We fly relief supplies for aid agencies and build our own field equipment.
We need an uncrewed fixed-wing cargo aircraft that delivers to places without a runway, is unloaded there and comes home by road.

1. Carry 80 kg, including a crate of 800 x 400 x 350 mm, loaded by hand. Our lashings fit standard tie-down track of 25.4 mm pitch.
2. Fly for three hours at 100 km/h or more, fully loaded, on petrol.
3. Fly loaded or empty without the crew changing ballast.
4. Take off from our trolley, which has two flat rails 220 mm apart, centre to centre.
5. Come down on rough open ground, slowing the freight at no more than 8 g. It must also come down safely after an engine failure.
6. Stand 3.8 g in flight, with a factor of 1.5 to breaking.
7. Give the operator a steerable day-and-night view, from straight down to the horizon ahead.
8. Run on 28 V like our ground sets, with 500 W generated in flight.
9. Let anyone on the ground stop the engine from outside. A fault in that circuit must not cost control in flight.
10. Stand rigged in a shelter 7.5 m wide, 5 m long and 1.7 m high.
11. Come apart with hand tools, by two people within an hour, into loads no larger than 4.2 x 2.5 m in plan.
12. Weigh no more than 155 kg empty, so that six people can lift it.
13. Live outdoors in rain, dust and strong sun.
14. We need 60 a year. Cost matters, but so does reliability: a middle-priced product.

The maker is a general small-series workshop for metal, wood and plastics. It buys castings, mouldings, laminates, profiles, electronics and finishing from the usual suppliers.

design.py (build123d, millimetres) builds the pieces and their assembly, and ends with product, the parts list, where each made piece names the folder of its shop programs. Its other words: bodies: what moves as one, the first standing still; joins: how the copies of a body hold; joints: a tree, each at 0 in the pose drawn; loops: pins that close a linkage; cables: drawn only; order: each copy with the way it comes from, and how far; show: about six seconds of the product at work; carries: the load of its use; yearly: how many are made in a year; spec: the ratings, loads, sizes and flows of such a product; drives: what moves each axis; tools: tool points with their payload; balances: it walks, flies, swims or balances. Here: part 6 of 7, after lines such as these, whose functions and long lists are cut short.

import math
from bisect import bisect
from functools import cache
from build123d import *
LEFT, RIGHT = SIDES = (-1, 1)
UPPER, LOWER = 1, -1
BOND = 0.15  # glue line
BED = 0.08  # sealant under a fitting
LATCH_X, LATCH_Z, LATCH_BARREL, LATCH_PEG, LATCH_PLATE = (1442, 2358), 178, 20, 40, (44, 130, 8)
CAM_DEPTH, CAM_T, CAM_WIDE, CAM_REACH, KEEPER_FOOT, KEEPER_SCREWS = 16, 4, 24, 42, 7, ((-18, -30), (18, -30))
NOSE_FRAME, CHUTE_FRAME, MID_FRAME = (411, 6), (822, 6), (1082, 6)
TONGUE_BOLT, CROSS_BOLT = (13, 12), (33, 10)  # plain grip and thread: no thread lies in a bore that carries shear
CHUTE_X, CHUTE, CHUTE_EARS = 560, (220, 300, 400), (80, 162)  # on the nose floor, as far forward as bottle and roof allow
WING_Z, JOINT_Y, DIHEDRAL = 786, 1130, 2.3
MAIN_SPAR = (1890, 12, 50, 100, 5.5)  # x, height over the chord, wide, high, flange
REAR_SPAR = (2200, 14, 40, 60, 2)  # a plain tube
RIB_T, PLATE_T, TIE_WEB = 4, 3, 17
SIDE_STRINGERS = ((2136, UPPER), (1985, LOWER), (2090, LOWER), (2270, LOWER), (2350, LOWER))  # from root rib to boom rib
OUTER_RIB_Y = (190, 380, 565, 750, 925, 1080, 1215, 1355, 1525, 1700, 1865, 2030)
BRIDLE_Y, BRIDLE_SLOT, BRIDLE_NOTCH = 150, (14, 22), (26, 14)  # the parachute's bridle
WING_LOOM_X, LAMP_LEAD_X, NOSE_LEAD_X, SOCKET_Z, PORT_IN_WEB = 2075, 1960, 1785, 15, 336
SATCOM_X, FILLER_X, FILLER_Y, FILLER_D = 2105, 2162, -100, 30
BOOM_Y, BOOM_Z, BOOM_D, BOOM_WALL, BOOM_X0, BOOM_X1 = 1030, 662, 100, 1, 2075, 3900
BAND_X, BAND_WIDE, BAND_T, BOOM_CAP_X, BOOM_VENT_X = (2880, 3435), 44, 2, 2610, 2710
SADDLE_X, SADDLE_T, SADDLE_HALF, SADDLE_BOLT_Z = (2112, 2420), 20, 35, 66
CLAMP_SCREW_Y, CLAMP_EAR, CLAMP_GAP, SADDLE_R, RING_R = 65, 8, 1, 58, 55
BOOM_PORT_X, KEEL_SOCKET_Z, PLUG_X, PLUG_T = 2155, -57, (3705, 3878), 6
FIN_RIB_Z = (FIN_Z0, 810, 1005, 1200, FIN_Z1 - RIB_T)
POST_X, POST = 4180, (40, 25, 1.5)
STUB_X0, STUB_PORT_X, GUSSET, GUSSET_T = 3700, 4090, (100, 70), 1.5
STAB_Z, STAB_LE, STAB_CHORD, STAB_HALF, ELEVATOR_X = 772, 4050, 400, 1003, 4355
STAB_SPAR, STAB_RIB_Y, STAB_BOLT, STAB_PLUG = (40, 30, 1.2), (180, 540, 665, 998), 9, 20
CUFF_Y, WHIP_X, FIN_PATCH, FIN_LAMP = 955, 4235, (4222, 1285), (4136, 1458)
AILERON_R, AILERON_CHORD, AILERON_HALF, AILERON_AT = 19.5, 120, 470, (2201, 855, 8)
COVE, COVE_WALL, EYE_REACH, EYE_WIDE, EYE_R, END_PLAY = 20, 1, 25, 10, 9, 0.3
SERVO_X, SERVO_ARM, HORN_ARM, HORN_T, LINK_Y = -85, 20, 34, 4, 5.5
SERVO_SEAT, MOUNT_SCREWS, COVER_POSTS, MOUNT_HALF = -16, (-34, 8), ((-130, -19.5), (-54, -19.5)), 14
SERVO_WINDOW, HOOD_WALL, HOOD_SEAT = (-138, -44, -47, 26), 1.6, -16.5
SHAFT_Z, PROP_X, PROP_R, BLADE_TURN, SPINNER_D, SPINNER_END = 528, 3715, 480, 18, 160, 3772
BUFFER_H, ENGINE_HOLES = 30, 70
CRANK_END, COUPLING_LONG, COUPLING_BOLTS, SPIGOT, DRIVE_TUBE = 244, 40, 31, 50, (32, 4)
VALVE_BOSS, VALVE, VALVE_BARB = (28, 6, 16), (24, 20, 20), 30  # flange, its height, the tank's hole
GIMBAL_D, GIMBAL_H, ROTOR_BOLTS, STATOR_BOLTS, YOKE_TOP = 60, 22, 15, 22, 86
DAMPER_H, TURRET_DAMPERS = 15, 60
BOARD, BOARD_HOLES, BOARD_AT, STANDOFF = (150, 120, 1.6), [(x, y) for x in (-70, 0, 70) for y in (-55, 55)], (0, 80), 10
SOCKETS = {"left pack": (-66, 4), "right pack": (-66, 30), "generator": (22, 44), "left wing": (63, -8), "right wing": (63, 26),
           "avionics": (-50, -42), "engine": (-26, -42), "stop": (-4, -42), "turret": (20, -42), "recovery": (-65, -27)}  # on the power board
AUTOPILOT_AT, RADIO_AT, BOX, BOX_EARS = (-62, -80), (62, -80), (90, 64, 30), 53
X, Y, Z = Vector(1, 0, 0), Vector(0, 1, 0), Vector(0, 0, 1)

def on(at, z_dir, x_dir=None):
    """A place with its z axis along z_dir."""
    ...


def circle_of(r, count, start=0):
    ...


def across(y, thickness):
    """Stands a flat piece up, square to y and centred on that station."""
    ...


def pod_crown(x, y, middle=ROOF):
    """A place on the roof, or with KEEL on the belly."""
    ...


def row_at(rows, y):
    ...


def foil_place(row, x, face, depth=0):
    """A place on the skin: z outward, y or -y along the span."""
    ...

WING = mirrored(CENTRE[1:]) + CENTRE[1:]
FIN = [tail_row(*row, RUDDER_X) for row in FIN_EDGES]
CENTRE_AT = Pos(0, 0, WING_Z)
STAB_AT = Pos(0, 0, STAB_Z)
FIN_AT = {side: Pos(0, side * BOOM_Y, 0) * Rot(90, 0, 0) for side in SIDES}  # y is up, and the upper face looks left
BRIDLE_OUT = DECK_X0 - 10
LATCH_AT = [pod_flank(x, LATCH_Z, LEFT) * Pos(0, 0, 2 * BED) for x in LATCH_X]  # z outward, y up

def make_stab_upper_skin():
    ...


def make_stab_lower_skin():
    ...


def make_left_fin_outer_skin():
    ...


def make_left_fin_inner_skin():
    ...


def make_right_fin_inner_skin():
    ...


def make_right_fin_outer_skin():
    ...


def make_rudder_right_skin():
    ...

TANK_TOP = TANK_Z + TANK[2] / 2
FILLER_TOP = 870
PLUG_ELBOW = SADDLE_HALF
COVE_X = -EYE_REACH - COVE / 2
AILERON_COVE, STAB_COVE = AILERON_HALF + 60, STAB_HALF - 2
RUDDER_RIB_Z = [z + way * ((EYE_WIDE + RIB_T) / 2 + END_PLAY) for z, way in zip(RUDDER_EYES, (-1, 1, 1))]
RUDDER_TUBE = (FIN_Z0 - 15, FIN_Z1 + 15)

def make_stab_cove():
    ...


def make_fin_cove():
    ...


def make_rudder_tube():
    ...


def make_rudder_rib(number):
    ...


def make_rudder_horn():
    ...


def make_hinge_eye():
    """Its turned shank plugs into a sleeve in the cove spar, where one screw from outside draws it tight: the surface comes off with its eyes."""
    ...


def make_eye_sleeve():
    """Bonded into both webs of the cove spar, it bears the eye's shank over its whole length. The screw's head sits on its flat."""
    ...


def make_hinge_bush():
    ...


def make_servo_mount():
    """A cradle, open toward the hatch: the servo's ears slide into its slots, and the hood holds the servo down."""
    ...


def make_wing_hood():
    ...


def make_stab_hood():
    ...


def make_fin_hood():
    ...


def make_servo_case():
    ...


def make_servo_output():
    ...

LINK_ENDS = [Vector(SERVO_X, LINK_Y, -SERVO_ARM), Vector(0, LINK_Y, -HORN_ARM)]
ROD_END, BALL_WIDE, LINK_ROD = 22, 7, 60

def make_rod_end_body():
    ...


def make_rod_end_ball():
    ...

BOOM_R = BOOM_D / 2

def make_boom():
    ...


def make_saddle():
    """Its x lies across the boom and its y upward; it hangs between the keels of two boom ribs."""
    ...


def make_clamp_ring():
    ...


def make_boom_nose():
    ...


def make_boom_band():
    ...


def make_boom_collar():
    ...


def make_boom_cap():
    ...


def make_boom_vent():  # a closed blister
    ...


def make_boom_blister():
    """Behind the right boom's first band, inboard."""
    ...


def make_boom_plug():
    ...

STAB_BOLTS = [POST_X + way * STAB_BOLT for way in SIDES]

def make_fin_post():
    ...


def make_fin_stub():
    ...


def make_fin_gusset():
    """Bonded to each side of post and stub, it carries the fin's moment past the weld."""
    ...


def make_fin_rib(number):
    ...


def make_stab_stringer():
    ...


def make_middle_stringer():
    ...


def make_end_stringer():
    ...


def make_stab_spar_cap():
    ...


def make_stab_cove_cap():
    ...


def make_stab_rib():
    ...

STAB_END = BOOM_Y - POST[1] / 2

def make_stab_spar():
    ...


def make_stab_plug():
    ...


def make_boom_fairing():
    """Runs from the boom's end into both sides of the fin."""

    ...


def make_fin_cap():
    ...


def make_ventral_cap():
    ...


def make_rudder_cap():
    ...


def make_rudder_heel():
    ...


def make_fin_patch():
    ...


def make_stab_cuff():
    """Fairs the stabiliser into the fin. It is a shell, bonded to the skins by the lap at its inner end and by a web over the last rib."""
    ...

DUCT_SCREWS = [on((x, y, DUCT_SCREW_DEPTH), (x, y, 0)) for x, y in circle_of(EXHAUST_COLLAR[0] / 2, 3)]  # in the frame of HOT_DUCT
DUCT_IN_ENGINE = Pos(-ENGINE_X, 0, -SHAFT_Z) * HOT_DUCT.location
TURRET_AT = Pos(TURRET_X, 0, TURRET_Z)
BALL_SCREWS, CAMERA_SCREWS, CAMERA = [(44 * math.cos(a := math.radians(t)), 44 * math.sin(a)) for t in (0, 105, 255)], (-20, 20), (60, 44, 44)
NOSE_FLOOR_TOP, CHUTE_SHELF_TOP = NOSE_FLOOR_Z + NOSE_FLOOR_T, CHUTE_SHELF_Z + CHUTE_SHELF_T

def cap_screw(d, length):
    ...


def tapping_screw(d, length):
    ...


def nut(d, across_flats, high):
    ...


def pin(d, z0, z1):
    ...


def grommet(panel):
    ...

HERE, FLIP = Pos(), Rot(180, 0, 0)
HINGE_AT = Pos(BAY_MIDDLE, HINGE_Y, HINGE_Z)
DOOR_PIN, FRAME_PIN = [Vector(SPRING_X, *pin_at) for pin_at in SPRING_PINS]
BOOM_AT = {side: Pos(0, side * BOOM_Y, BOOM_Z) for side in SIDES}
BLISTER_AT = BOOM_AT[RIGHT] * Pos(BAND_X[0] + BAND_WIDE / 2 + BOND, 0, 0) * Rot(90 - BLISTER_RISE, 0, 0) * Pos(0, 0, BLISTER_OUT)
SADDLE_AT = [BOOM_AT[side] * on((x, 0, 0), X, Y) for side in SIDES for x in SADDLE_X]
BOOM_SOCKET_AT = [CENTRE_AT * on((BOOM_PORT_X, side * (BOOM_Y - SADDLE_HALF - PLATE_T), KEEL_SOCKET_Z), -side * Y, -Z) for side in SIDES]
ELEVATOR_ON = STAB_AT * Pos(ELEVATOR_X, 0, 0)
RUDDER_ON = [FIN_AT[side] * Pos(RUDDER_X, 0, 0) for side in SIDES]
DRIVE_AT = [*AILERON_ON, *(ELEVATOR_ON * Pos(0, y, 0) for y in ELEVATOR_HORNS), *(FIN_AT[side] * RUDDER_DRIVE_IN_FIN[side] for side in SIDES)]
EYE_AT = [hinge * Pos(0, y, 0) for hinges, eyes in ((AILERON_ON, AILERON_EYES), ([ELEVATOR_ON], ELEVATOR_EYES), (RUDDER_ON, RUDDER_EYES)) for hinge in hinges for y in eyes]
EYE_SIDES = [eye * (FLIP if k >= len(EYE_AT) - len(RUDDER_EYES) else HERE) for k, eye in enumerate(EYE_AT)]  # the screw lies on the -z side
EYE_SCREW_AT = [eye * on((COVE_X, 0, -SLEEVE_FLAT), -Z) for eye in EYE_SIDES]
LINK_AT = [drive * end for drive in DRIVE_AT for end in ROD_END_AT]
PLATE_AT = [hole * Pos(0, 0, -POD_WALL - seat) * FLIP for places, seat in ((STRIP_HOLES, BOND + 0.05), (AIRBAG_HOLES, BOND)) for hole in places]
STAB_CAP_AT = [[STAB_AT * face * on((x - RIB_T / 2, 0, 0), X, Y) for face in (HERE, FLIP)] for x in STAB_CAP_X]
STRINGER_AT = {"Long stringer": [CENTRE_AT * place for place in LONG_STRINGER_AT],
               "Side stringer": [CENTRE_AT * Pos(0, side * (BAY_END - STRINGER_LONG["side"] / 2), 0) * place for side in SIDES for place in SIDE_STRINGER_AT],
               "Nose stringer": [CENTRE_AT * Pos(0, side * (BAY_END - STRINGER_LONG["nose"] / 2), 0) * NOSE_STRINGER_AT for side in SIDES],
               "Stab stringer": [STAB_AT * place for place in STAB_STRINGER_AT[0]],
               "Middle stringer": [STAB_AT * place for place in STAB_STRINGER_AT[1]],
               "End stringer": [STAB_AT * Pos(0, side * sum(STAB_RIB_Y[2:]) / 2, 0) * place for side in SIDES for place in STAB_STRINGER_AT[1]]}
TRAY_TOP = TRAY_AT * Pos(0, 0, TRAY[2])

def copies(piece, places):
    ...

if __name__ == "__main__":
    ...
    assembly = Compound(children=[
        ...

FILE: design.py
        *copies(make_rudder_right_skin(), RUDDER_ON),  # Rudder right skin
        *copies(make_rudder_tube(), [hinge * on((0, RUDDER_TUBE[0], 0), Y) for hinge in RUDDER_ON]),  # Rudder tube
        *copies(make_rudder_rib(1), [hinge * across(RUDDER_RIB_Z[0], RIB_T) for hinge in RUDDER_ON]),  # Rudder rib A
        *copies(make_rudder_rib(2), [hinge * across(RUDDER_RIB_Z[1], RIB_T) for hinge in RUDDER_ON]),  # Rudder rib B
        *copies(make_rudder_rib(3), [hinge * across(RUDDER_RIB_Z[2], RIB_T) for hinge in RUDDER_ON]),  # Rudder rib C
        *copies(make_rudder_horn(), [drive * across(0, HORN_T) for drive in DRIVE_AT[4:]]),  # Rudder horn
        *copies(make_rudder_cap(), RUDDER_ON),  # Rudder cap
        *copies(make_rudder_heel(), RUDDER_ON),  # Rudder heel
        *copies(make_hinge_eye(), [eye * across(0, EYE_WIDE) for eye in EYE_AT]),  # Hinge eye
        *copies(make_hinge_bush(), [eye * across(0, EYE_WIDE) for eye in EYE_AT]),  # Hinge bush
        *copies(make_eye_sleeve(), [eye * on((-EYE_REACH, 0, 0), -X, -Z) for eye in EYE_SIDES]),  # Eye sleeve
        *copies(cap_screw(4, 8), EYE_SCREW_AT),  # Eye screw
        *copies(make_servo_mount(), DRIVE_AT),  # Servo mount
        *copies(tapping_screw(3.5, 13), [drive * on((COVE_X - COVE / 2 - 4, y, 0), -X) for drive in DRIVE_AT for y in MOUNT_SCREWS]),  # Mount screw
        *copies(make_servo_case(), DRIVE_AT),  # Servo case
        *copies(make_servo_output(), DRIVE_AT),  # Servo output
        *copies(make_rod_end_body(), LINK_AT),  # Rod end
        *copies(make_rod_end_ball(), LINK_AT),  # Rod end ball
        *copies(pin(4, -LINK_ROD, 0), [end * Pos(0, 0, ((LINK_ENDS[1] - LINK_ENDS[0]).length + LINK_ROD) / 2) for end in LINK_AT[::2]]),  # Link rod
        *copies(nut(4, 7, 2), [end * Pos(0, 0, ROD_END) for end in LINK_AT]),  # Link nut
        *copies(cap_screw(4, 12), [end * on((BALL_WIDE / 2, 0, 0), X) for end in LINK_AT]),  # Link screw
        *copies(make_wing_hood(), DRIVE_AT[:2]),  # Wing hood
        *copies(make_stab_hood(), DRIVE_AT[2:4]),  # Stab hood
        *copies(make_fin_hood(), DRIVE_AT[4:]),  # Fin hood
        *copies(tapping_screw(2.9, 9.5), [drive * on((x, y, HOOD_SEAT), -Z) for drive in DRIVE_AT for x, y in COVER_POSTS]),  # Hood screw

        *copies(make_boom(), BOOM_AT.values()),  # Boom
        *copies(make_boom_nose(), [boom * Pos(BOOM_X0, 0, 0) for boom in BOOM_AT.values()]),  # Boom nose
        *copies(make_boom_band(), [boom * Pos(x, 0, 0) for boom in BOOM_AT.values() for x in BAND_X]),  # Boom band
        *copies(make_boom_cap(), [boom * Pos(BOOM_CAP_X, 0, 0) for boom in BOOM_AT.values()]),  # Boom cap
        *copies(grommet(2), [boom * on((BOOM_PORT_X, -side * (BOOM_R - 1.75), 0), -side * Y) for side, boom in BOOM_AT.items()]),  # Boom grommet
        BOOM_AT[LEFT] * Pos(BOOM_VENT_X, 0, 0) * make_boom_vent(),  # Boom vent-1
        BLISTER_AT * make_boom_blister(),  # Boom blister-1
        BOOM_AT[LEFT] * Pos(BOOM_X1 - BAND_WIDE / 2, 0, 0) * make_boom_collar(),  # Left boom collar-1
        BOOM_AT[RIGHT] * Pos(BOOM_X1 - BAND_WIDE / 2, 0, 0) * make_boom_collar(),  # Right boom collar-1
        *copies(make_saddle(), [place * Pos(0, 0, -SADDLE_T / 2) for place in SADDLE_AT]),  # Saddle
        *copies(make_clamp_ring(), [place * FLIP * Pos(0, 0, -SADDLE_T / 2) for place in SADDLE_AT]),  # Clamp ring
        *copies(cap_screw(6, 25), [place * on((way * CLAMP_SCREW_Y, -CLAMP_EAR, 0), -Y) for place in SADDLE_AT for way in SIDES]),  # Clamp screw
        *copies(pin(8, 0, 16), [place * on((0, BOOM_R - 7, 0), Y) for place in SADDLE_AT]),  # Boom dowel
        *copies(cap_screw(8, 90), [place * on((SADDLE_HALF + PLATE_T, SADDLE_BOLT_Z, 0), X) for place in SADDLE_AT]),  # Saddle bolt
        *copies(nut(8, 13, 9.2), [place * on((-SADDLE_HALF - PLATE_T, SADDLE_BOLT_Z, 0), -X) for place in SADDLE_AT]),  # Saddle nut
        *copies(make_boom_plug(), [boom * on((x, 0, 0), X, Y) for boom in BOOM_AT.values() for x in PLUG_X]),  # Boom plug

        FIN_AT[LEFT] * make_left_fin_outer_skin(),  # Left fin outer skin-1
        FIN_AT[LEFT] * make_left_fin_inner_skin(),  # Left fin inner skin-1
        FIN_AT[RIGHT] * make_right_fin_inner_skin(),  # Right fin inner skin-1
        FIN_AT[RIGHT] * make_right_fin_outer_skin(),  # Right fin outer skin-1
        *copies(make_fin_post(), [FIN_AT[side] * Pos(POST_X, 0, 0) * Rot(0, 90 + 90 * side, 0) for side in SIDES]),  # Fin post
        *copies(make_fin_stub(), [fin * Pos(0, BOOM_Z, 0) for fin in FIN_AT.values()]),  # Fin stub
        *copies(make_fin_gusset(), [fin * Pos(POST_X, BOOM_Z, face * (POST[1] + GUSSET_T + BOND) / 2 - GUSSET_T / 2) for fin in FIN_AT.values() for face in (UPPER, LOWER)]),  # Fin gusset
        *copies(make_fin_rib(1), [fin * across(FIN_RIB_Z[0] + RIB_T / 2, RIB_T) for fin in FIN_AT.values()]),  # Fin rib A
        *copies(make_fin_rib(2), [fin * across(FIN_RIB_Z[1] + RIB_T / 2, RIB_T) for fin in FIN_AT.values()]),  # Fin rib B
        *copies(make_fin_rib(3), [fin * across(FIN_RIB_Z[2] + RIB_T / 2, RIB_T) for fin in FIN_AT.values()]),  # Fin rib C
        *copies(make_fin_rib(4), [fin * across(FIN_RIB_Z[3] + RIB_T / 2, RIB_T) for fin in FIN_AT.values()]),  # Fin rib D
        *copies(make_fin_rib(5), [fin * across(FIN_RIB_Z[4] + RIB_T / 2, RIB_T) for fin in FIN_AT.values()]),  # Fin rib E
        *copies(make_fin_cove(), [hinge * Pos(COVE_X, 0, 0) for hinge in RUDDER_ON]),  # Fin cove
        *copies(make_boom_fairing(), FIN_AT.values()),  # Boom fairing
        *copies(make_fin_cap(), FIN_AT.values()),  # Fin cap
        *copies(make_ventral_cap(), FIN_AT.values()),  # Ventral cap
        *copies(make_fin_patch(), [fin * foil_place(row_at(FIN, FIN_PATCH[1]), FIN_PATCH[0], face, -BOND - BED) for fin in FIN_AT.values() for face in (UPPER, LOWER)]),  # Fin patch
        STAB_AT * make_stab_upper_skin(),  # Stab upper skin-1
        STAB_AT * make_stab_lower_skin(),  # Stab lower skin-1
        STAB_AT * Pos(POST_X, 0, 0) * make_stab_spar(),  # Stab spar-1
        ELEVATOR_ON * Pos(COVE_X, 0, 0) * make_stab_cove(),  # Stab cove-1
        *copies(make_stab_rib(), [STAB_AT * across(side * y, RIB_T) for side in SIDES for y in STAB_RIB_Y]),  # Stab rib
        *copies(make_stab_stringer(), STRINGER_AT["Stab stringer"]),  # Stab stringer
        *copies(make_middle_stringer(), STRINGER_AT["Middle stringer"]),  # Middle stringer
        *copies(make_end_stringer(), STRINGER_AT["End stringer"]),  # End stringer
        *copies(make_stab_spar_cap(), STAB_CAP_AT[0]),  # Stab spar cap
        *copies(make_stab_cove_cap(), STAB_CAP_AT[1]),  # Stab cove cap
        *copies(make_stab_plug(), [on((POST_X, side * STAB_END, STAB_Z), -side * Y, X) for side in SIDES]),  # Stab plug
        *copies(cap_screw(6, 16), [on((x, side * (STAB_END + POST[2]), STAB_Z), side * Y) for side in SIDES for x in STAB_BOLTS]),  # Stab bolt
        *copies(make_stab_cuff(), [STAB_AT * FLIP, STAB_AT]),  # Stab cuff
    ])


# ======================================================================== the product: pieces

WHITE, BLACK = "#e2e2e4 paint", "#1b1b1d paint"
SIDE_NAMES = ("Left", "Right")


def named(text):
    return [name.strip() for name in text.split(",")]

def made(material, finish, names, **more):
    return {name: {"folder": name.lower().replace(" ", "_"), "material": material, "finish": finish, **more} for name in named(names)}


def standard(size, names):
    return {name: {"bought": size} for name in named(names)}


def unit(names, bought, material, finish, grams, *threads, **more):
    return {name: {"bought": bought, "material": material, "finish": finish, "grams": grams, **({"threads": list(threads)} if threads else {}), **more} for name in named(names)}


def thread(d, pitch, start, way, length, male=False):
    return {"male": male, "d": d, "pitch": pitch, "from": list(start), "to": list(Vector(start) + way * length)}


ORIGIN = (0, 0, 0)
# 27 kW at 7800 rpm from 340 cc is a mean pressure of 6.1 bar; the gear gives the propeller 51 N m at 4875 rpm
ENGINE_RPM, REDUCTION = 7800, 1.6
ENGINE = "two-stroke flat twin petrol engine 340 cc, 27 kW at 7800 rpm, with 1.6:1 planetary reduction gear, cooling fan, shrouds and ducts, control unit, 500 W starter-generator and jacketed silencer"
SERVO = "brushless CAN servo 20 x 40 x 38, steel gears, 18 to 32 V, 6.4 N m and 2.5 A at stall, with 20 mm arm and plug"
GIMBAL = "gimbal motor 60 x 22, 18 to 30 V, 0.3 N m, 0.6 at peak, with encoder, driver and slip ring"
LATCH, GAS_SPRING = "quarter-turn paddle latch with detent, M20 barrel, 7 mm square drive", "gas spring with eyes 6/15, stroke 100, length 265, 100 N"
HINGE, LINK_END = "continuous hinge, aluminium, unequal leaves 46 and 26 x 3, 900 long", "female rod end M4, bore 4"
PLUG, WING_PLUG = "circular plug M16, 7 pins of 7 A and one coaxial contact", "blind-mate floating connector M16, 4 pins, 7 A"

PIECES = {
    **made("ASA", WHITE, """Nose cap, Nose hatch, Chute hatch, Belly skin, Left cheek, Right cheek, Left shell, Right shell, Fore deck, Saddle deck, Door skin,
        Root skin, Inner skin, Mid skin, Trailing skin, Centre lower skin, Pin cover, Left upper skin, Left lower skin, Right upper skin, Right lower skin, Aileron skin,
        Elevator skin, Rudder left skin, Rudder right skin, Left fin outer skin, Left fin inner skin, Right fin inner skin, Right fin outer skin, Stab upper skin, Stab lower skin,
        Left seam strap, Right seam strap, Scuff strip"""),
    **made("ASA", "white plastic", """Left nose strip, Right nose strip, Centre nose strip, Wing strap, Long stringer, Side stringer, Nose stringer,
        Stab stringer, Middle stringer, End stringer"""),
    **made("ASA", BLACK, "Door jamb"),
    **made("PC", WHITE, "Top cowl, Left cowl, Right cowl"),
    **made("PC", BLACK, "Belly pan"),
    **made("plywood", "birch", """Nose frame, Chute frame, Mid frame, Bay front frame, Bay rear frame, Floor beam, Firewall, Cowl ring, Shelf, Door header, Cargo floor, Nose floor,
        Chute shelf, Door rib, Sill stringer, Hinge stringer, Centre rib, Outer rib A, Outer rib B, Outer rib C, Outer rib D, Outer rib E, Outer rib F, Outer rib G,
        Outer rib H, Outer rib I, Outer rib J, Outer rib K, Outer rib L, Nose beam, Upper spar cap, Lower spar cap, Shroud web, Drag panel,
        Aileron rib, Elevator rib, Rudder rib A, Rudder rib B, Rudder rib C, Fin rib A, Fin rib B, Fin rib C, Fin rib D, Fin rib E, Stab rib,
        Main upper cap, Main lower cap, Rear upper cap, Rear lower cap, Trailing web, Stab spar cap, Stab cove cap"""),
    **made("aluminium 6061-T6", "aluminium", """Nut tab, Low longeron, Top longeron, Door post, Frame post, Drive tube, Bearing housing, Bearing spacer, Crush plate, Turret plate,
        Avionics tray, Main spar, Rear spar, Main bush, Rear bush, End rib, Outer spar, Outer root rib, Aileron tube, Aileron horn, Aileron cove, Elevator tube, Elevator horn,
        Rudder tube, Rudder horn, Saddle, Clamp ring, Boom plug, Fin post, Fin stub, Fin cove, Stab spar, Stab cove, Stab plug, Tongue spacer,
        Belly plate, Boom web, Spar cover, Drag spar, Drag block, Fin gusset, Left plug, Right plug, Eye sleeve, Exhaust collar"""),
    **made("aluminium 6061-T6", WHITE, "Boom"),
    **made("aluminium 7075-T6", "aluminium", "Propeller flange, Main sleeve nut, Rear sleeve nut, Nut plate, Tongue, Root rib, Boom rib, Hinge eye, Upper doubler, Lower doubler, Hub spacer"),
    **made("aluminium 5052-H32", "aluminium", "Bent tab, Tank sling, Tank strap, Left stay, Right stay, Rib cleat, Fuel guard"),
    **made("stainless steel 304", "stainless steel", "Heat shield, Latch cam"),
    **made("mild steel S235", "dark grey paint", "Truss foot, Truss tube, Truss brace, Tail plate"),
    **made("alloy steel 42CrMo4", "blackened steel", "Propeller shaft"),
    **made("HDPE", "white plastic", "Tank, Belly strip"),
    **made("PVC", "grey plastic", "Conduit"),
    **made("PA12", WHITE, "Wing hood, Stab hood, Boom nose, Boom fairing, Ventral cap, Rudder heel, Stab cuff, Fin patch, Door patch, Boom blister"),
    **made("PA12", WHITE, "Left boom collar", folder="boom_collar"),
    **made("PA12", BLACK, "Right boom collar", folder="boom_collar"),
    **made("PA12", BLACK, """Inlet grille, Filler ring, Spinner skirt, Spinner cap, Tail collar, Turret yoke, Ball motor half, Ball camera half, Left tip cap, Right tip cap,
        Left shoe, Right shoe, Vent cap, Fin hood, Rudder cap, Fin cap, Boom band, Boom cap, Boom vent, Latch guard"""),
    **made("PA12", "grey plastic", "Latch keeper, Servo mount, Magnet holder, Whip bracket"),
    **made("FR4", "green", "Power board"),

    **unit("Engine", ENGINE, "aluminium", "aluminium", 12000, *(thread(4, 0.7, (DUCT_IN_ENGINE * screw).position, -Plane(DUCT_IN_ENGINE * screw).z_dir, 6.5) for screw in DUCT_SCREWS)),
    **unit("Crankshaft", ENGINE, "steel", "steel", 1500, *(thread(6, 1, (x, y, CRANK_END), -Z, 11) for x, y in circle_of(COUPLING_BOLTS, 4, 45))),
    **unit("Coupling", "elastomer shaft coupling 84 mm, 120 N m, with 25 mm spigot", "aluminium", "dark grey paint", 620),
    **unit("Propeller", "four-blade carbon pusher propeller 38 x 20 in, 6 x M8 on 75", "carbon fibre", BLACK, 1500),
    **unit("Engine buffer", "rubber buffer mount 40 x 30 M8, two tapped holes", "rubber", "black rubber", 70, thread(8, 1.25, ORIGIN, Z, 10), thread(8, 1.25, (0, 0, BUFFER_H), -Z, 10)),
    **unit("Damper", "rubber buffer mount 15 x 15 M4, two tapped holes", "rubber", "black rubber", 6, thread(4, 0.7, ORIGIN, Z, 4), thread(4, 0.7, (0, 0, DAMPER_H), -Z, 4)),
    **unit("Key", "parallel key DIN6885 A 8 x 7 x 32, steel C45", "steel C45", "bright steel", 13.31),
    **unit("Fuel pump", "petrol pump 18 to 30 V, 15 W, 3 bar, with filter, regulator and shut-off valve, barbs 6 mm in and 4 mm out", "aluminium", "aluminium", 330),
    **unit("Filler boss", "spin-weld tank boss M30 x 2, HDPE, with FKM O-ring", "HDPE", "white plastic", 12, thread(FILLER_D, 2, (0, 0, 8), -Z, 12)),
    **unit("Tank outlet", "spin-weld elbow hose barb 6 mm, HDPE", "HDPE", "white plastic", 5),
    **unit("Valve boss", "spin-weld tank boss M10 x 1, HDPE, with FKM O-ring", "HDPE", "white plastic", 4, thread(10, 1, (0, 0, -VALVE_BOSS[1]), Z, 10)),
    **unit("Tank valve", "petrol solenoid valve, normally closed, 18 to 30 V, 3 W, M10 x 1 stud, steel barb 6 mm, FKM seat", "aluminium", "aluminium", 70, thread(10, 1, ORIGIN, Z, 8, True)),
    **unit("Filler seal", "O-ring 30 x 2, FKM", "rubber FKM", "black rubber", 0.6),
    **unit("Header tank", "header tank 1.3 L, HDPE, with four 6 mm barbs, drain cock and a level sender that reads the head of fuel", "HDPE", "white plastic", 260),
    **unit("Filler neck", "filler pipe M30 x 2, bore 26, 142 long", "aluminium", "aluminium", 64, thread(FILLER_D, 2, ORIGIN, Z, 10, True), thread(FILLER_D, 2, (0, 0, FILLER_TOP - TANK_TOP), -Z, 14, True)),
    **unit("Filler cap", "vented fuel cap M30 x 2", "aluminium", BLACK, 28, thread(FILLER_D, 2, ORIGIN, -Z, 14)),
    **unit("Servo case", SERVO, "aluminium", "black anodised", 80),
    **unit("Servo output", SERVO, "steel", "steel", 8, thread(4, 0.7, (SERVO_X, HORN_T / 2, -SERVO_ARM), -Y, HORN_T)),
    **unit("Rod end", LINK_END, "zinc steel", "zinc steel", 6, thread(4, 0.7, (0, 0, ROD_END), -Z, 12)),
    **unit("Rod end ball", LINK_END, "bearing steel", "chrome", 2.5),
    **unit("Hinge bush", "wrapped composite bush 10 x 12 x 10", "steel", "steel", 2.6),
    **unit("Gimbal stator", GIMBAL, "aluminium", "black anodised", 110, *(thread(3, 0.5, (x, y, 0), Z, 6) for x, y in circle_of(STATOR_BOLTS, 4, 45))),
    **unit("Gimbal rotor", GIMBAL, "aluminium", "black anodised", 75, *(thread(3, 0.5, (x, y, GIMBAL_H), -Z, 6) for x, y in circle_of(ROTOR_BOLTS, 4, 45))),
    **unit("Camera", "day and thermal camera block, 1920 x 1080 and 640 x 480, 9 to 30 V, 5 W", "aluminium", "#101418 plastic", 260, *(thread(3, 0.5, (x, -CAMERA[1] / 2, 0), Y, 6) for x in CAMERA_SCREWS)),
    **unit("Autopilot", "autopilot with inertial unit, 28 V 8 W", "aluminium", "dark grey paint", 220),
    **unit("Radio", "data-link radio and satellite modem, 28 V 25 W", "aluminium", "dark grey paint", 260),
    **unit("Battery", "lithium-ion pack 7S, 25.2 V 40 Ah, in a hard case, with protection, thermistor and a remote switch input", "plastic", "blue plastic", 6200),
    **unit("Parachute", "ballistic recovery parachute for 250 kg, in its container, with its own cell and trigger, a latching arming input and a safety pin", "plastic", "orange plastic", 7800),
    **unit("Airbag", "vented landing airbag 330 L, packed flat under a tear cover, 1070 x 180", "fabric", "#d8d8da plastic", 1400),
    **unit("Gas bottle", "carbon air bottle 2 L, 300 bar, with electric valve, in its bracket", "carbon fibre", "dark grey paint", 2400),
    **unit("Lower blanket", "ceramic fibre fire blanket, 9 thick, cut to 390 x 180", "felt", "white fabric", 60),
    **unit("Upper blanket", "ceramic fibre fire blanket, 9 thick, cut to 240 x 105", "felt", "white fabric", 21),
    **unit("Firewall sleeve", "spacer sleeve 8.4 x 12 x 9, steel", "zinc steel", "zinc steel", 4.1),
    **unit("Firewall washer", "large or penny washer M8, 24 x 2, zinc steel", "zinc steel", "zinc steel", 6.2),
    **unit("Truss shim", "laminated peelable shim 8.4 x 22 x 1, stainless steel", "stainless steel 304", "stainless steel", 2.6),
    **unit("Shear screw", "nylon button head screw M4 x 8", "PA6", "white plastic", 0.2, thread(4, 0.7, ORIGIN, -Z, 8, True)),  # the parachute breaks the nose hatch's as it leaves, and its bridle those of the hatch behind
    **unit("Tongue bolt", "close-tolerance aircraft bolt ISO 3193, 8 mm, grip 13, thread M8 x 12", "alloy steel 12.9", "zinc steel", 14, thread(8, 1.25, (0, 0, -TONGUE_BOLT[0]), -Z, TONGUE_BOLT[1], True)),
    **unit("Cross bolt", "close-tolerance aircraft bolt ISO 3193, 6 mm, grip 33, thread M6 x 10", "alloy steel 12.9", "zinc steel", 11, thread(6, 1, (0, 0, -CROSS_BOLT[0]), -Z, CROSS_BOLT[1], True)),
    **unit("Doubler rivet, Low stay rivet, Rib rivet", "steel blind rivet 4.8 x 10, dome, zinc steel, grip 4 to 6", "mild steel", "zinc steel", 2.34, set=True),  # set wet, in the adhesive
    **unit("Top stay rivet, Spar rivet", "steel blind rivet 4.8 x 12, dome, zinc steel, grip 6 to 8", "mild steel", "zinc steel", 2.63, set=True),
    **unit("Edge trim", "edge trim, EPDM rubber U channel 6 x 6 for 3 mm plate, cut to length", "rubber EPDM", "black rubber", 22),
    **unit("Navigation aerial", "satellite navigation aerial, M12 stud", "plastic", "#55565a plastic", 110, thread(12, 1.75, ORIGIN, -Z, 14, True)),
    **unit("Satellite aerial", "satellite link aerial, M12 stud", "plastic", "#2c2c2e plastic", 420, thread(12, 1.75, ORIGIN, -Z, 14, True)),
    **unit("Whip aerial", "whip aerial 433 MHz, M8 stud", "plastic", "black plastic", 45, thread(8, 1.25, ORIGIN, -Z, 14, True)),
    **unit("Stop button", "latching stop button 19 mm, sealed, 5 A", "aluminium", "black anodised", 24, thread(19, 1, ORIGIN, -Z, 24, True)),
    **unit("Master switch", "two-pole latching key switch 19 mm, sealed, 5 A", "aluminium", "black anodised", 24, thread(19, 1, ORIGIN, -Z, 24, True)),
    **unit("Button nut", "panel nut M19 x 1", "brass", "nickel", 4, thread(19, 1, ORIGIN, Z, 3)),
    **unit("Breather", "screw-in pressure vent M6, with membrane", "plastic", "black plastic", 1, thread(6, 1, ORIGIN, -Z, 8, True)),
    **unit("Door switch", "reed switch 28 V 0.5 A, 8 mm barrel", "plastic", "black plastic", 3),
    **unit("Air sensor", "flush air-data pressure sensor, 9 to 32 V", "aluminium", "black anodised", 6),
    **unit("Air probe", "air temperature and flow probe, 9 to 32 V", "plastic", "black plastic", 22),
    **unit("Red lamp", "LED position lamp, red, 28 V 2 W", "PC", "#e02020 plastic", 6),
    **unit("Green lamp", "LED position lamp, green, 28 V 2 W", "PC", "#20b050 plastic", 6),
    **unit("Loom socket", "circular panel socket M16, 7 pins of 7 A and one coaxial contact", "brass", "nickel", 22, thread(16, 1.5, ORIGIN, -Z, 12, True), thread(14, 1, (0, 0, 14), -Z, 10)),
    **unit("Socket nut", "panel nut M16 x 1.5", "brass", "nickel", 3, thread(16, 1.5, ORIGIN, Z, 3)),
    **unit("Wing socket", WING_PLUG + ", socket", "brass", "nickel", 14, thread(16, 1.5, ORIGIN, -Z, 12, True)),
    **unit("Wing plug", WING_PLUG + ", plug", "brass", "nickel", 16, thread(16, 1.5, ORIGIN, -Z, 12, True)),
    **unit("Tail plug", PLUG + ", angled", "plastic", "black plastic", 24, thread(14, 1, (0, 0, 4), Z, 10, True)),
    **unit("Standoff", "hexagon standoff M3 x 10, male-female, brass", "brass", "brass", 2, thread(3, 0.5, ORIGIN, -Z, 6, True), thread(3, 0.5, (0, 0, STANDOFF), -Z, 6)),
    **unit("Cargo track", "aluminium tie-down track, 25.4 pitch, 950 long", "aluminium", "aluminium", 520),
    "Spar grommet": {"bought": "rubber grommet for a 12 mm hole, 12 x 8, 3 mm panel", "material": "rubber", "finish": "black rubber", "grams": 0.72, "flexible": True},
    **unit("Overflow grommet, Boom grommet", "NBR rubber grommet for a 12 mm hole, 12 x 8, 2 mm panel", "rubber NBR", "black rubber", 0.65, flexible=True),
    "Cover grommet": {"bought": "silicone grommet for a 12 mm hole, 12 x 8, 1 mm panel", "material": "silicone", "finish": "black rubber", "grams": 0.57, "flexible": True},
    "Firewall grommet": {"bought": "silicone push-in grommet for a 12 mm hole, 12 x 8, 1 mm panel", "material": "silicone", "finish": "black rubber", "grams": 0.6, "flexible": True},
    **unit("Door seal", "door edge seal, EPDM rubber strip 7 x 1.5, cut to length", "rubber EPDM", "black rubber", 25),
    **unit("Hinge fixed leaf", HINGE, "aluminium", "black anodised", 370),
    **unit("Hinge door leaf", HINGE, "aluminium", "black anodised", 190),
    **unit("Latch housing", LATCH, "PA6-GF30", "black plastic", 70, thread(LATCH_BARREL, 1.5, ORIGIN, -Z, CAM_DEPTH - 2, True)),
    **unit("Latch handle", LATCH, "PA6-GF30", "black plastic", 45, thread(5, 0.8, (0, 0, -CAM_DEPTH - CAM_T), Z, 12)),
    **unit("Gas spring tube", GAS_SPRING, "mild steel S235", "black paint", 70),
    **unit("Gas spring rod", GAS_SPRING, "steel C45", "chrome", 36),
    **unit("Post washer", "large or penny washer M5, 20 x 1.2, zinc steel", "zinc steel", "zinc steel", 2.8),
    **unit("Spring pin", "shoulder screw 6 x 10, M5, ISO 7379, 12.9", "alloy steel 12.9", "blackened steel", 5.9, thread(5, 0.8, ORIGIN, -Z, 9.5, True)),
    **unit("Joint pin", "shoulder screw 16 x 50, M12, ISO 7379, 12.9", "alloy steel 12.9", "blackened steel", 124, thread(12, 1.75, ORIGIN, -Z, 18, True)),

    # screws in tapped metal get thread locker
    **standard("BEARING 6205", "Shaft bearing inner ring, Shaft bearing outer ring"),
    **standard("BEARING 688", "Tilt bearing inner ring, Tilt bearing outer ring"),
    **standard("MAGNET 6x3", "Door magnet"),
    **standard("ROD M4x60", "Link rod"),
    **standard("ISO2338 8x16", "Boom dowel"),
    **standard("ISO2338 4x30", "Plug pin"),
    **standard("ISO2338 8x35", "Tilt axle"),
    **standard("ISO7380 M4x8", "Panel screw"),
    **standard("ISO7380 M4x12", "Airbag screw"),
    **standard("ISO10642 M4x12", "Turret screw"),
    **standard("ISO10642 M4x25", "Strip screw"),
    **standard("ISO10642 M6x20", "Track screw"),
    **standard("WOOD 4x12", "Hinge screw"),
    **standard("TAPPING 2.9x9.5", "Ball screw, Hood screw, Frame screw"),
    **standard("TAPPING 3.5x9.5", "Guard screw"),
    **standard("TAPPING 3.5x13", "Header screw, Bottle screw, Pump screw, Battery screw, Parachute screw, Mount screw"),
    **standard("TAPPING 3.5x16", "Keeper screw"),
    **standard("ISO4762 M3x6", "Board screw"),
    **standard("ISO4762 M3x8", "Stator screw, Rotor screw, Camera screw, Avionics screw"),
    **standard("ISO4762 M3x10", "Collar screw, Yoke screw"),
    **standard("ISO4762 M4x6", "Turret plate screw, Tray screw, Duct screw"),
    **standard("ISO4762 M4x8", "Eye screw"),
    **standard("ISO4762 M4x12", "Skirt screw, Damper screw, Link screw"),
    **standard("ISO4762 M5x10", "Cam screw"),
    **standard("ISO4762 M5x20", "Post screw"),
    **standard("ISO4762 M5x16", "Strap screw"),
    **standard("ISO4762 M6x12", "Housing screw, Spinner screw"),
    **standard("ISO4762 M6x16", "Stab bolt"),
    **standard("ISO4762 M6x25", "Clamp screw"),
    **standard("ISO4762 M6x50", "Coupling screw"),
    **standard("ISO4762 M6x55", "Drag bolt"),
    **standard("ISO4762 M8x16", "Engine screw"),
    **standard("ISO4762 M8x20", "Buffer screw"),
    **standard("ISO4762 M8x25", "Truss screw"),
    **standard("ISO4762 M8x35", "Stay bolt"),
    **standard("ISO4762 M8x70", "Propeller screw"),
    **standard("ISO4762 M8x90", "Saddle bolt"),
    **standard("ISO4762 M10x110", "Main wing bolt"),
    **standard("ISO4762 M10x120", "Rear wing bolt"),
    **standard("ISO7040 M5", "Strap nut"),
    **standard("ISO7040 M6", "Track nut, Cross nut"),
    **standard("ISO7040 M8", "Tongue nut, Saddle nut, Stay nut"),
    **standard("ISO4035 M4", "Link nut"),
    **standard("ISO4035 M6", "Breather nut"),
    **standard("ISO4035 M8", "Whip nut"),
    **standard("ISO4035 M12", "Aerial nut"),
    **standard("ISO4035 M20x1.5", "Latch nut, Shaft nut"),
    **standard("ISO7089 M5", "Cam washer"),
    **standard("ISO7089 M6", "Spinner washer, Cross washer"),
    **standard("ISO7089 M8", "Tongue washer, Stay washer"),
    **standard("ISO7089 M10", "Wing washer"),
}


# ======================================================================== what moves, and what is joined


def of(names, count=1, k=0):
    """Of each piece named, the k-th set of count copies."""
    return [f"{name}-{k * count + i + 1}" for name in named(names) for i in range(count)]


def nth(name, *numbers):
    return [f"{name}-{n}" for n in numbers]


def joined(kind, these, those):
    return [[a, b, kind] for a in these for b in those]


def paired(kind, these, those):
    return [[a, b, kind] for a, b in zip(these, those)]


def point(place, *at):
    return list((place * Pos(*at)).position)


def way_of(place, way=Z):
    return list((place * Pos(way)).position - place.position)


SURFACES = ("left aileron", "right aileron", "elevator", "elevator", "left rudder", "right rudder")
SERVOS = ("left aileron", "right aileron", "left elevator", "right elevator", "left rudder", "right rudder")
THROWS = {"left aileron": 20, "right aileron": 20, "elevator": 20, "left rudder": 25, "right rudder": 25}
OUTER_RIBS, FIN_RIBS, RUDDER_RIBS = [", ".join(f"{part} rib {letter}" for letter in letters) for part, letters in (("Outer", "ABCDEFGHIJKL"), ("Fin", "ABCDE"), ("Rudder", "ABC"))]
EYE_SETS = {"left aileron": range(1, 5), "right aileron": range(5, 9), "elevator": range(9, 13), "left rudder": range(13, 16), "right rudder": range(16, 19)}
COVE_RIBS = sum(y < AILERON_AT[1] + AILERON_COVE for y in OUTER_RIB_Y)


def link_end(servo, end):
    return of("Rod end ball, Link screw", 1, 2 * servo + end)


BODIES = {
    "airframe": [],
    "door": of("Door skin, Scuff strip, Door patch, Sill stringer, Hinge stringer, Hinge door leaf, Door post, Post washer, Post screw, Spring pin") + of("Door rib", 3) + of("Hinge screw", 6) + of("Latch housing, Latch nut", 2),
    **{f"{end} latch": of("Latch handle, Latch cam, Cam washer, Cam screw, Magnet holder, Door magnet", 1, k) for k, end in enumerate(("front", "rear"))},
    "spring tube": of("Gas spring tube"),
    "spring rod": of("Gas spring rod"),
    "propeller": of("Crankshaft, Coupling, Drive tube, Propeller shaft, Bearing spacer, Hub spacer, Key, Propeller flange, Shaft nut, Propeller, Crush plate, Spinner skirt, Spinner cap, Spinner washer, Spinner screw")
    + of("Cross bolt, Cross washer, Cross nut, Shaft bearing inner ring", 2) + of("Skirt screw", 3) + of("Coupling screw", 4) + of("Propeller screw", 6),
    "yoke": of("Gimbal rotor, Turret yoke, Tilt axle, Tilt bearing inner ring") + of("Yoke screw", 4) + of("Gimbal stator", 1, 1) + of("Stator screw", 4, 1),
    "ball": of("Ball motor half, Ball camera half, Camera, Tilt bearing outer ring") + of("Gimbal rotor", 1, 1) + of("Rotor screw", 4) + of("Camera screw", 2) + of("Ball screw", 3),
    **{SURFACES[k]: of("Aileron tube, Aileron horn, Vent cap", 1, k) + of("Aileron skin", 2, k) + of("Aileron rib", 4, k) + link_end(k, 1) for k in (0, 1)},
    "elevator": of("Elevator tube") + of("Elevator skin, Elevator horn", 2) + of("Elevator rib", 4) + link_end(2, 1) + link_end(3, 1),
    **{SURFACES[4 + k]: of(f"Rudder left skin, Rudder right skin, Rudder tube, Rudder horn, Rudder cap, Rudder heel, {RUDDER_RIBS}", 1, k) + link_end(4 + k, 1) for k in (0, 1)},
    **{f"{servo} arm": of("Servo output", 1, k) + link_end(k, 0) for k, servo in enumerate(SERVOS)},
    **{f"{servo} link": of("Rod end, Link nut", 2, k) + of("Link rod", 1, k) for k, servo in enumerate(SERVOS)},
}

BAY_FRAMES = of("Bay front frame, Bay rear frame")
MAIN_FRAMES = of("Mid frame, Firewall") + BAY_FRAMES
STAB_SKINS = of("Stab upper skin, Stab lower skin")
CENTRE_RIBS = of("Root rib", 4) + of("Centre rib", 6) + of("Boom rib", 4) + of("End rib", 2)
RIB_PAIRS = [of(name, 2, k) for k in (0, 1) for name in ("Root rib", "Boom rib")]
COVES = [(cove, EYE_SETS[surface]) for cove, surface in zip(of("Aileron cove", 2) + of("Stab cove") + of("Fin cove", 2), EYE_SETS)]


def side_joins(k):
    """The joins that the left and the right side each have."""
    side, one = SIDE_NAMES[k], lambda names: of(names, 1, k)
    wing_skins, fin_skins = of(f"{side} upper skin, {side} lower skin"), of(f"{side} fin outer skin, {side} fin inner skin")
    rudder_ribs, side_stringers = one(f"{RUDDER_RIBS}, Rudder horn"), of("Side stringer", len(SIDE_STRINGERS), k)
    return [
        *joined("glue", of(f"{side} shell"), MAIN_FRAMES + of("Chute frame") + of("Bent tab", 2, k)),
        *joined("glue", of(f"{side} seam strap"), of(f"Belly skin, {side} shell, {side} cheek")),
        *joined("glue", one("Nose beam"), of("Nose floor, Nose frame, Chute frame, Mid frame, Bay front frame")),
        *joined("glue", one("Magnet holder"), one("Latch cam, Door magnet")),
        *joined("glue", one("Top longeron"), one("Upper doubler, Lower doubler") + of(f"{side} plug, {side} stay")),
        *joined("glue", one("Low longeron"), of(f"{side} stay")),
        *joined("press", of(f"{side} plug"), one("Plug pin")),
        *joined("glue", of("Long stringer", 5) + of("Wing strap") + one("Nose stringer, Main upper cap, Rear upper cap") + side_stringers[:1], one("Inner skin, Mid skin")),
        *joined("glue", one("Main upper cap, Rear upper cap") + side_stringers[:1], of("Root skin")),
        *joined("glue", one("Main lower cap, Rear lower cap") + side_stringers[1:], of("Centre lower skin")),
        *joined("glue", of("Long stringer", 7) + one("Nose stringer") + side_stringers, of("Centre rib", 3, k)),
        *paired("glue", one("Main upper cap, Main lower cap, Rear upper cap, Rear lower cap"), 2 * of("Main spar") + 2 * of("Rear spar")),
        *paired("glue", of("End stringer", 2, k), STAB_SKINS),
        *joined("glue", of("End stringer", 2, k), of("Stab rib", 4, k)[2:]),
        *joined("glue", of("Middle stringer", 2), of("Stab rib", 4, k)[:2]),
        *joined("glue", one("Door switch"), BAY_FRAMES[k:k + 1]),
        *joined("glue", of(f"{side} cheek"), of("Nose floor, Chute frame") + nth("Nut tab", 2 + 3 * k, 3 + 3 * k)),
        *joined("glue", of(f"{side} cowl"), of("Nut tab", 3, 2 + k)),
        *joined("glue", one("Inner skin"), nth("Centre rib", 1 + 3 * k, 2 + 3 * k)),
        *joined("glue", one("Mid skin"), nth("Centre rib", 2 + 3 * k, 3 + 3 * k) + of("Boom rib", 2, k) + one("End rib")),
        *joined("glue", one(f"Outer root rib, {OUTER_RIBS}"), one("Outer spar") + wing_skins),
        *joined("glue", one("Tongue"), of("Tongue spacer", 4, k)),
        *joined("glue", one("Spar cover"), one("Outer spar")),
        *joined("glue", one("Upper spar cap, Lower spar cap"), one("Outer spar")),
        *paired("glue", one("Upper spar cap, Lower spar cap"), wing_skins),
        *joined("glue", of(f"{side} nose strip") + one("Shroud web"), wing_skins),
        *joined("glue", one("Shroud web"), one("Aileron cove")),
        *joined("glue", one("Drag spar, Drag panel"), one("Outer root rib, Outer rib A")),
        *joined("glue", one("Drag panel"), one("Drag spar, Tongue")),
        *joined("glue", one("Drag block"), of("Rear spar")),
        *joined("glue", one("Boom web"), of("Boom rib", 2, k)),
        *joined("glue", one("Centre nose strip"), of("Root skin, Centre lower skin") + one("Inner skin, Mid skin")),
        *([*pair, "glue"] for pair in (wing_skins, fin_skins, of("Aileron skin", 2, k), one("Rudder left skin, Rudder right skin"))),
        *joined("glue", of("Fin gusset", 2, k), one("Fin post, Fin stub")),
        *joined("glue", one("Aileron cove"), one(OUTER_RIBS)[1:COVE_RIBS]),
        *joined("glue", of(f"{side} tip cap, {side} shoe"), wing_skins),
        *joined("glue", of(f"{side} shoe"), one("Air sensor")),
        *joined("glue", of("Aileron rib", 4, k) + one("Aileron horn"), one("Aileron tube") + of("Aileron skin", 2, k)),
        *joined("glue", one("Vent cap"), nth("Aileron skin", 1 + 2 * k)),
        *joined("glue", one("Boom"), one("Boom nose, Boom cap, Boom fairing") + of(f"{side} boom collar") + of("Boom band, Boom plug", 2, k)),
        *joined("glue", one("Fin stub"), of("Boom plug", 2, k)),
        *joined("clamp", one("Boom"), of("Saddle, Clamp ring", 2, k)),
        *joined("weld", one("Fin stub"), one("Fin post")),
        *joined("glue", one(FIN_RIBS), one("Fin post, Fin cove") + fin_skins),
        *joined("glue", one("Fin post"), one("Fin cap, Ventral cap")),
        *joined("glue", one("Fin cap"), one("Red lamp")),
        *paired("glue", of("Fin patch", 2, k), fin_skins[::-1] if k else fin_skins),
        *joined("glue", rudder_ribs, one("Rudder tube, Rudder left skin, Rudder right skin")),
        *joined("glue", one("Rudder tube"), one("Rudder cap, Rudder heel")),
    ]


JOINS = [
    *joined("glue", of("Low longeron", 2), of("Chute frame") + MAIN_FRAMES + of("Floor beam", 2) + of("Cargo floor")),
    *joined("glue", of("Top longeron, Conduit", 2), MAIN_FRAMES),
    *joined("glue", of("Shelf", 2), of("Mid frame") + BAY_FRAMES),
    *joined("glue", of("Door header, Cargo floor"), BAY_FRAMES),
    *joined("glue", of("Chute shelf"), of("Chute frame, Mid frame")),
    *joined("glue", of("Nose floor"), of("Chute frame, Nose frame, Nose cap")),
    *joined("glue", of("Firewall"), of("Heat shield, Cowl ring, Saddle deck, Lower blanket, Upper blanket")),
    *joined("glue", of("Belly skin"), of("Chute frame") + MAIN_FRAMES + of("Floor beam", 2) + of("Belly plate", len(PLATE_AT))),
    *joined("glue", of("Belly pan"), of("Cowl ring") + of("Nut tab", 4, 4)),
    *joined("glue", of("Cowl ring"), of("Nut tab", 4, 5)),
    *joined("glue", of("Fore deck"), of("Mid frame, Bay front frame")),
    *joined("glue", of("Fore deck, Saddle deck"), of("Shelf", 2)),
    *joined("glue", of("Nose cap"), of("Inlet grille") + nth("Nut tab", 1, 4)),
    *joined("glue", of("Door jamb"), of("Left shell, Door seal")),
    *paired("glue", of("Mid skin, Top cowl, Stab lower skin"), nth("Vent cap", 3, 4, 5)),
    *paired("glue", of("Door skin, Door skin, Left shell") + of("Boom", 2), of("Scuff strip, Door patch, Latch guard, Boom vent, Boom blister")),
    *joined("glue", of("Door rib", 3), of("Door skin, Sill stringer, Hinge stringer")),
    *joined("glue", of("Door skin"), of("Sill stringer, Hinge stringer")),
    *joined("weld", of("Tank"), of("Filler boss, Tank outlet") + of("Valve boss", 2)),  # spin-welded
    *joined("weld", of("Tail plate"), of("Truss tube, Truss brace", 4)),
    *paired("weld", 2 * of("Truss foot", 4), of("Truss tube, Truss brace", 4)),
    *joined("glue", of("Tail plate"), of("Edge trim")),
    *joined("press", of("Propeller shaft"), of("Shaft bearing inner ring", 2)),
    *joined("press", of("Bearing housing"), of("Shaft bearing outer ring", 2)),
    *joined("press", of("Tilt axle"), of("Tilt bearing inner ring")),
    *paired("glue", of("Turret yoke, Ball camera half"), of("Tilt axle, Tilt bearing outer ring")),
    *joined("glue", of("Propeller shaft"), of("Shaft nut")),
    *paired("press", of("Hinge eye", 18), of("Hinge bush", 18)),
    *(join for cove, eyes in COVES for join in joined("glue", [cove], nth("Eye sleeve", *eyes))),
    *paired("press", of("Saddle", 4), of("Boom dowel", 4)),
    *joined("glue", CENTRE_RIBS, of("Main spar, Rear spar, Centre lower skin, Trailing skin")),
    *joined("glue", of("Root skin"), of("Root rib", 4) + nth("Centre rib", 1, 4) + of("Filler ring, Wing strap") + of("Long stringer", 5)),
    *(join for k, ribs in enumerate(RIB_PAIRS) for join in joined("glue", of("Rib cleat", 2, k), ribs + of("Main spar"))),
    *joined("glue", of("Long stringer", 7), of("Root rib", 4)),
    *joined("glue", of("Trailing skin"), of("Wing strap, Trailing web") + nth("Long stringer", 7)),
    *paired("glue", of("Wing strap, Trailing web"), nth("Long stringer", 6) + of("Centre lower skin")),
    *joined("glue", of("Main spar"), of("Main sleeve nut", 2) + of("Nut plate", 4)),
    *joined("glue", of("Rear spar"), of("Rear sleeve nut", 2)),
    *joined("glue", of("Centre lower skin"), of("Nut tab", 4, 3)),
    *paired("glue", of("Left tip cap, Right tip cap, Right shoe"), nth("Red lamp", 3) + of("Green lamp, Air probe")),  # lamps and sensors sit in silicone, and twist out
    *joined("glue", of("Stab rib", 8), of("Stab spar, Stab cove, Stab upper skin, Stab lower skin")),
    *joined("glue", of("Stab spar"), of("Stab plug, Stab spar cap", 2) + of("Whip bracket")),
    *joined("glue", of("Stab cove"), of("Stab cove cap", 2)),
    *joined("glue", of("Stab stringer", 2), of("Stab rib", 8)),
    *paired("glue", of("Stab stringer, Middle stringer, Stab spar cap, Stab cove cap", 2) + of("Whip bracket"), 5 * STAB_SKINS),
    # the tail's skins and those of the control surfaces meet edge to edge; the glass tape inside these seams is left out
    *([*pair, "glue"] for pair in (of("Stab upper skin, Stab lower skin"), of("Elevator skin", 2), of("Trailing skin, Centre lower skin"))),
    *joined("glue", of("Stab cuff", 2), of("Stab upper skin, Stab lower skin")),
    *joined("glue", of("Elevator rib", 4) + of("Elevator horn", 2), of("Elevator tube") + of("Elevator skin", 2)),
    *paired("glue", of("Servo mount", 6), of("Aileron cove", 2) + 2 * of("Stab cove") + of("Fin cove", 2)),
    *side_joins(0),
    *side_joins(1),
]


def hinge(name, base, body, at, axis, span=None, **more):
    return {"name": name, "type": "hinge", "on": base, "moves": body, "at": list(at), "axis": list(axis), **({"range": list(span)} if span else {}), **more}


HINGE_LINES = dict(zip(SURFACES, DRIVE_AT))
UNLATCHED = {"front latch": 90, "rear latch": 90}
JOINTS = [
    hinge("propeller", "airframe", "propeller", (PROP_X, 0, SHAFT_Z), -X),
    *(hinge(name, "airframe", name, point(line), way_of(line, Y), (-THROWS[name], THROWS[name])) for name, line in HINGE_LINES.items()),
    *(hinge(f"{servo} servo", "airframe", f"{servo} arm", point(drive, SERVO_X, 0, 0), way_of(drive, Y), (-60, 60)) for servo, drive in zip(SERVOS, DRIVE_AT)),
    *(hinge(f"{servo} link", f"{servo} arm", f"{servo} link", point(drive, LINK_ENDS[0]), way_of(drive, Y)) for servo, drive in zip(SERVOS, DRIVE_AT)),
    hinge("turret pan", "airframe", "yoke", point(TURRET_AT), Z),
    hinge("turret tilt", "yoke", "ball", point(TURRET_AT), Y, (-90, 10)),
    # the gas spring holds the door shut past centre, and open at the end of its stroke
    hinge("door", "airframe", "door", point(HINGE_AT), -X, (0, 80), after=UNLATCHED, holds_by=of("Gas spring tube, Gas spring rod")),
    # besides the cam's friction on its keeper, a detent inside each latch holds the handle at both ends of its turn
    *(hinge(name, "door", name, point(latch), way_of(latch, Z * way), (0, 90), holds_by=of("Latch cam, Latch keeper", 1, k)) for k, (name, latch, way) in enumerate(zip(UNLATCHED, LATCH_AT, SIDES))),
    hinge("spring swing", "door", "spring tube", DOOR_PIN, X),
    {"name": "spring stroke", "type": "slide", "on": "spring tube", "moves": "spring rod", "at": list(FRAME_PIN), "axis": list((FRAME_PIN - DOOR_PIN).normalized()), "range": [-5, 95]},
]
LOOPS = [
    *({"between": [f"{servo} link", surface], "at": point(drive, LINK_ENDS[1]), "axis": way_of(drive, Y)} for servo, surface, drive in zip(SERVOS, SURFACES, DRIVE_AT)),
    {"between": ["spring rod", "airframe"], "at": list(FRAME_PIN), "axis": list(X)},
]
LINK_RATIO = HORN_ARM / SERVO_ARM
DRIVES = [
    {"joint": "propeller", "by": of("Engine, Crankshaft"), "rated": 47, "peak": 50, "speed": ENGINE_RPM / REDUCTION * 6},
    # a servo holds a third of its stall torque for good; the link's ratio is taken at neutral
    *({"joint": surface, "by": of("Servo case, Servo output", 1, k), "rated": 2.1 * LINK_RATIO, "peak": 6.4 * LINK_RATIO, "speed": 200} for k, surface in enumerate(SURFACES)),
    *({"joint": joint, "by": of("Gimbal stator, Gimbal rotor", 1, k), "rated": 0.3, "peak": 0.6, "speed": 60} for k, joint in enumerate(("turret pan", "turret tilt"))),
]


# ======================================================================== cables
# Rails, all 28 V and all on the power board:
#   Bus: two 7S packs, each behind a 20 A fuse. The master switch on the right shoulder switches both packs off at their own protection.
#   Drive bus, 20 A: from the bus through a relay, and from the starter-generator (left conduit) behind 30 A. On the ground the stop button drops the relay;
#     from launch to landing the autopilot holds it in through a diode of its own, so a broken stop lead stops the engine but not the servos.
#     On it: each of the six servos behind its own 4 A fuse (2.5 A at stall; lamps and air-data sensors share the aileron's and the rudder's),
#     and 3 A for the turret (camera and both gimbal motors, which have their own drivers and encoders).
#   Ignition, 3 A: engine control unit, fuel pump and both tank valves (right conduit), through a second relay that the stop button always drops.
#   Avionics, 3 A, from the bus: autopilot, and through it radio, aerials and the fuel sender.
#   Recovery: straight from each pack, ahead of its 20 A fuse, through a 1 A fuse and a diode. No relay, no button and no other load lies in it.
# The two latch switches lie in series on an input of the autopilot: they bar the start, and in flight they only warn.
# The parachute is armed over the CAN pair at launch, and stays so on its own cell. It fires on command, or when its supply or the autopilot's heartbeat fails;
# it stops the engine over the CAN pair, and then opens the airbag's bottle. On the ground it has its safety pin in.
# Servos, lamps and air-data sensors hang on a CAN pair in each wing loom; the tail looms branch off at the booms, and the whip's coax passes the left tail plug.
# Fuel hose is 6 x 10 up to the pump and 4 x 8 behind it.
# Each loom is drawn as one cable, without its ties; behind the firewall, hose and looms run in fire sleeve


def cable(d, *points, body="airframe", finish="black rubber"):
    """Straight runs with round corners."""
    points = [Vector(p) for p in points]
    ways = [(b - a).normalized() for a, b in zip(points, points[1:])]
    through = [(points[0], ways[0])]
    for k, corner in enumerate(points[1:-1]):
        room = [(points[k + i + 1] - points[k + i]).length * (0.9 if k + i in (0, len(ways) - 1) else 0.48) for i in (0, 1)]
        reach = min(5 * d, *room)
        through += [(corner - ways[k] * reach, ways[k]), (corner + ways[k + 1] * reach, ways[k + 1])]
    return {"d": d, "finish": finish, "through": [[body, list(p), list(way)] for p, way in (*through, (points[-1], ways[-1]))]}


def from_board(socket, rise):
    x, y, z = point(TRAY_TOP * Pos(*BOARD_AT, STANDOFF + BOARD[2]), *SOCKETS[socket], 0)
    return (x, y, z + 10), (x, y, rise)


def to_box(at, dx, dy, rise):
    x, y, z = point(TRAY_TOP, at[0] + dx, at[1] + dy, BOX[2])
    return (x, y, rise), (x, y, z)


def past_chute(y, z):
    """Forward, beside the parachute and under its mouth."""
    return [(CHUTE_X - way * (CHUTE[0] / 2 + 20), y, z) for way in SIDES]


def past_frame(y, z):
    return MID_FRAME[0] + 50, y, z

def to_servo(k):
    return [point(DRIVE_AT[k], SERVO_X - dx, SERVO_SEAT - 18, 0) for dx in (58, 38)]


def bridle(side):
    """Aramid webbing 19 x 2, with a leg round each spar. Under the canopy the four legs meet 700 above the wing at x 1950, and the aircraft hangs level within 2 degrees.
    Stowed, it runs under both hatches, and lies on deck and wing under white peel tape; on a laminated skin it would lie under the top ply"""
    y = side * BRIDLE_Y
    on_wing = lambda *stations: [point(CENTRE_AT * foil_place(row_at(WING, y), x, UPPER, -1.5)) for x in stations]

    def round_spar(spar):
        x, z, wide, high = spar[0], WING_Z + spar[1], spar[2] / 2 + 7, spar[3] / 2 + 3.2
        return [(x + dx, y, z + dz) for dx, dz in ((4, high), (wide, high), (wide, -high), (-wide, -high), (-wide, high), (0, high))]

    deck = [point(pod_crown(x, y), 0, 0, 1.5) for x in (BRIDLE_OUT + 30, 1130, 1300, 1630)]
    start = [(CHUTE_X + 60, side * 110, NOSE_FLOOR_TOP + CHUTE[2]), *(pod_crown(CHUTE_FRAME[0] + dx, y).position - Z * 9 for dx in (-20, 20)),
             *(point(pod_crown(BRIDLE_OUT + 1, y), 0, 0, z) for z in (-16, 4))]
    return [cable(2, *start, *deck, *on_wing(1650, 1672, 1705, 1750, 1810, 1880, 1960, 2040, 2120, REAR_SPAR[0] - 2), *round_spar(REAR_SPAR), finish="white fabric"),
            cable(2, *on_wing(1810, MAIN_SPAR[0] - 2), *round_spar(MAIN_SPAR), finish="white fabric")]


def to_tail(k, shift=0):
    """From the back of the boom's socket up into the wing, and from its plug through the boom and up out of the stub."""
    side = SIDES[k]
    at = lambda x, inboard, z: (x + shift, side * (BOOM_Y - inboard), z)
    back, plug = point(BOOM_SOCKET_AT[k], 0, 0, -12), point(BOOM_SOCKET_AT[k], 24, 0, PLUG_ELBOW)
    return ([at(WING_LOOM_X, -10, WING_Z + SOCKET_Z), at(BOOM_PORT_X, -10, WING_Z + SOCKET_Z), at(BOOM_PORT_X, -10, back[2]), back],
            [plug, at(BOOM_PORT_X, BOOM_Y - abs(plug[1]), BOOM_Z), at(BOOM_PORT_X, shift, BOOM_Z), at(STUB_PORT_X, shift / 2, BOOM_Z), at(STUB_PORT_X, shift / 2, BOOM_Z + 45)])
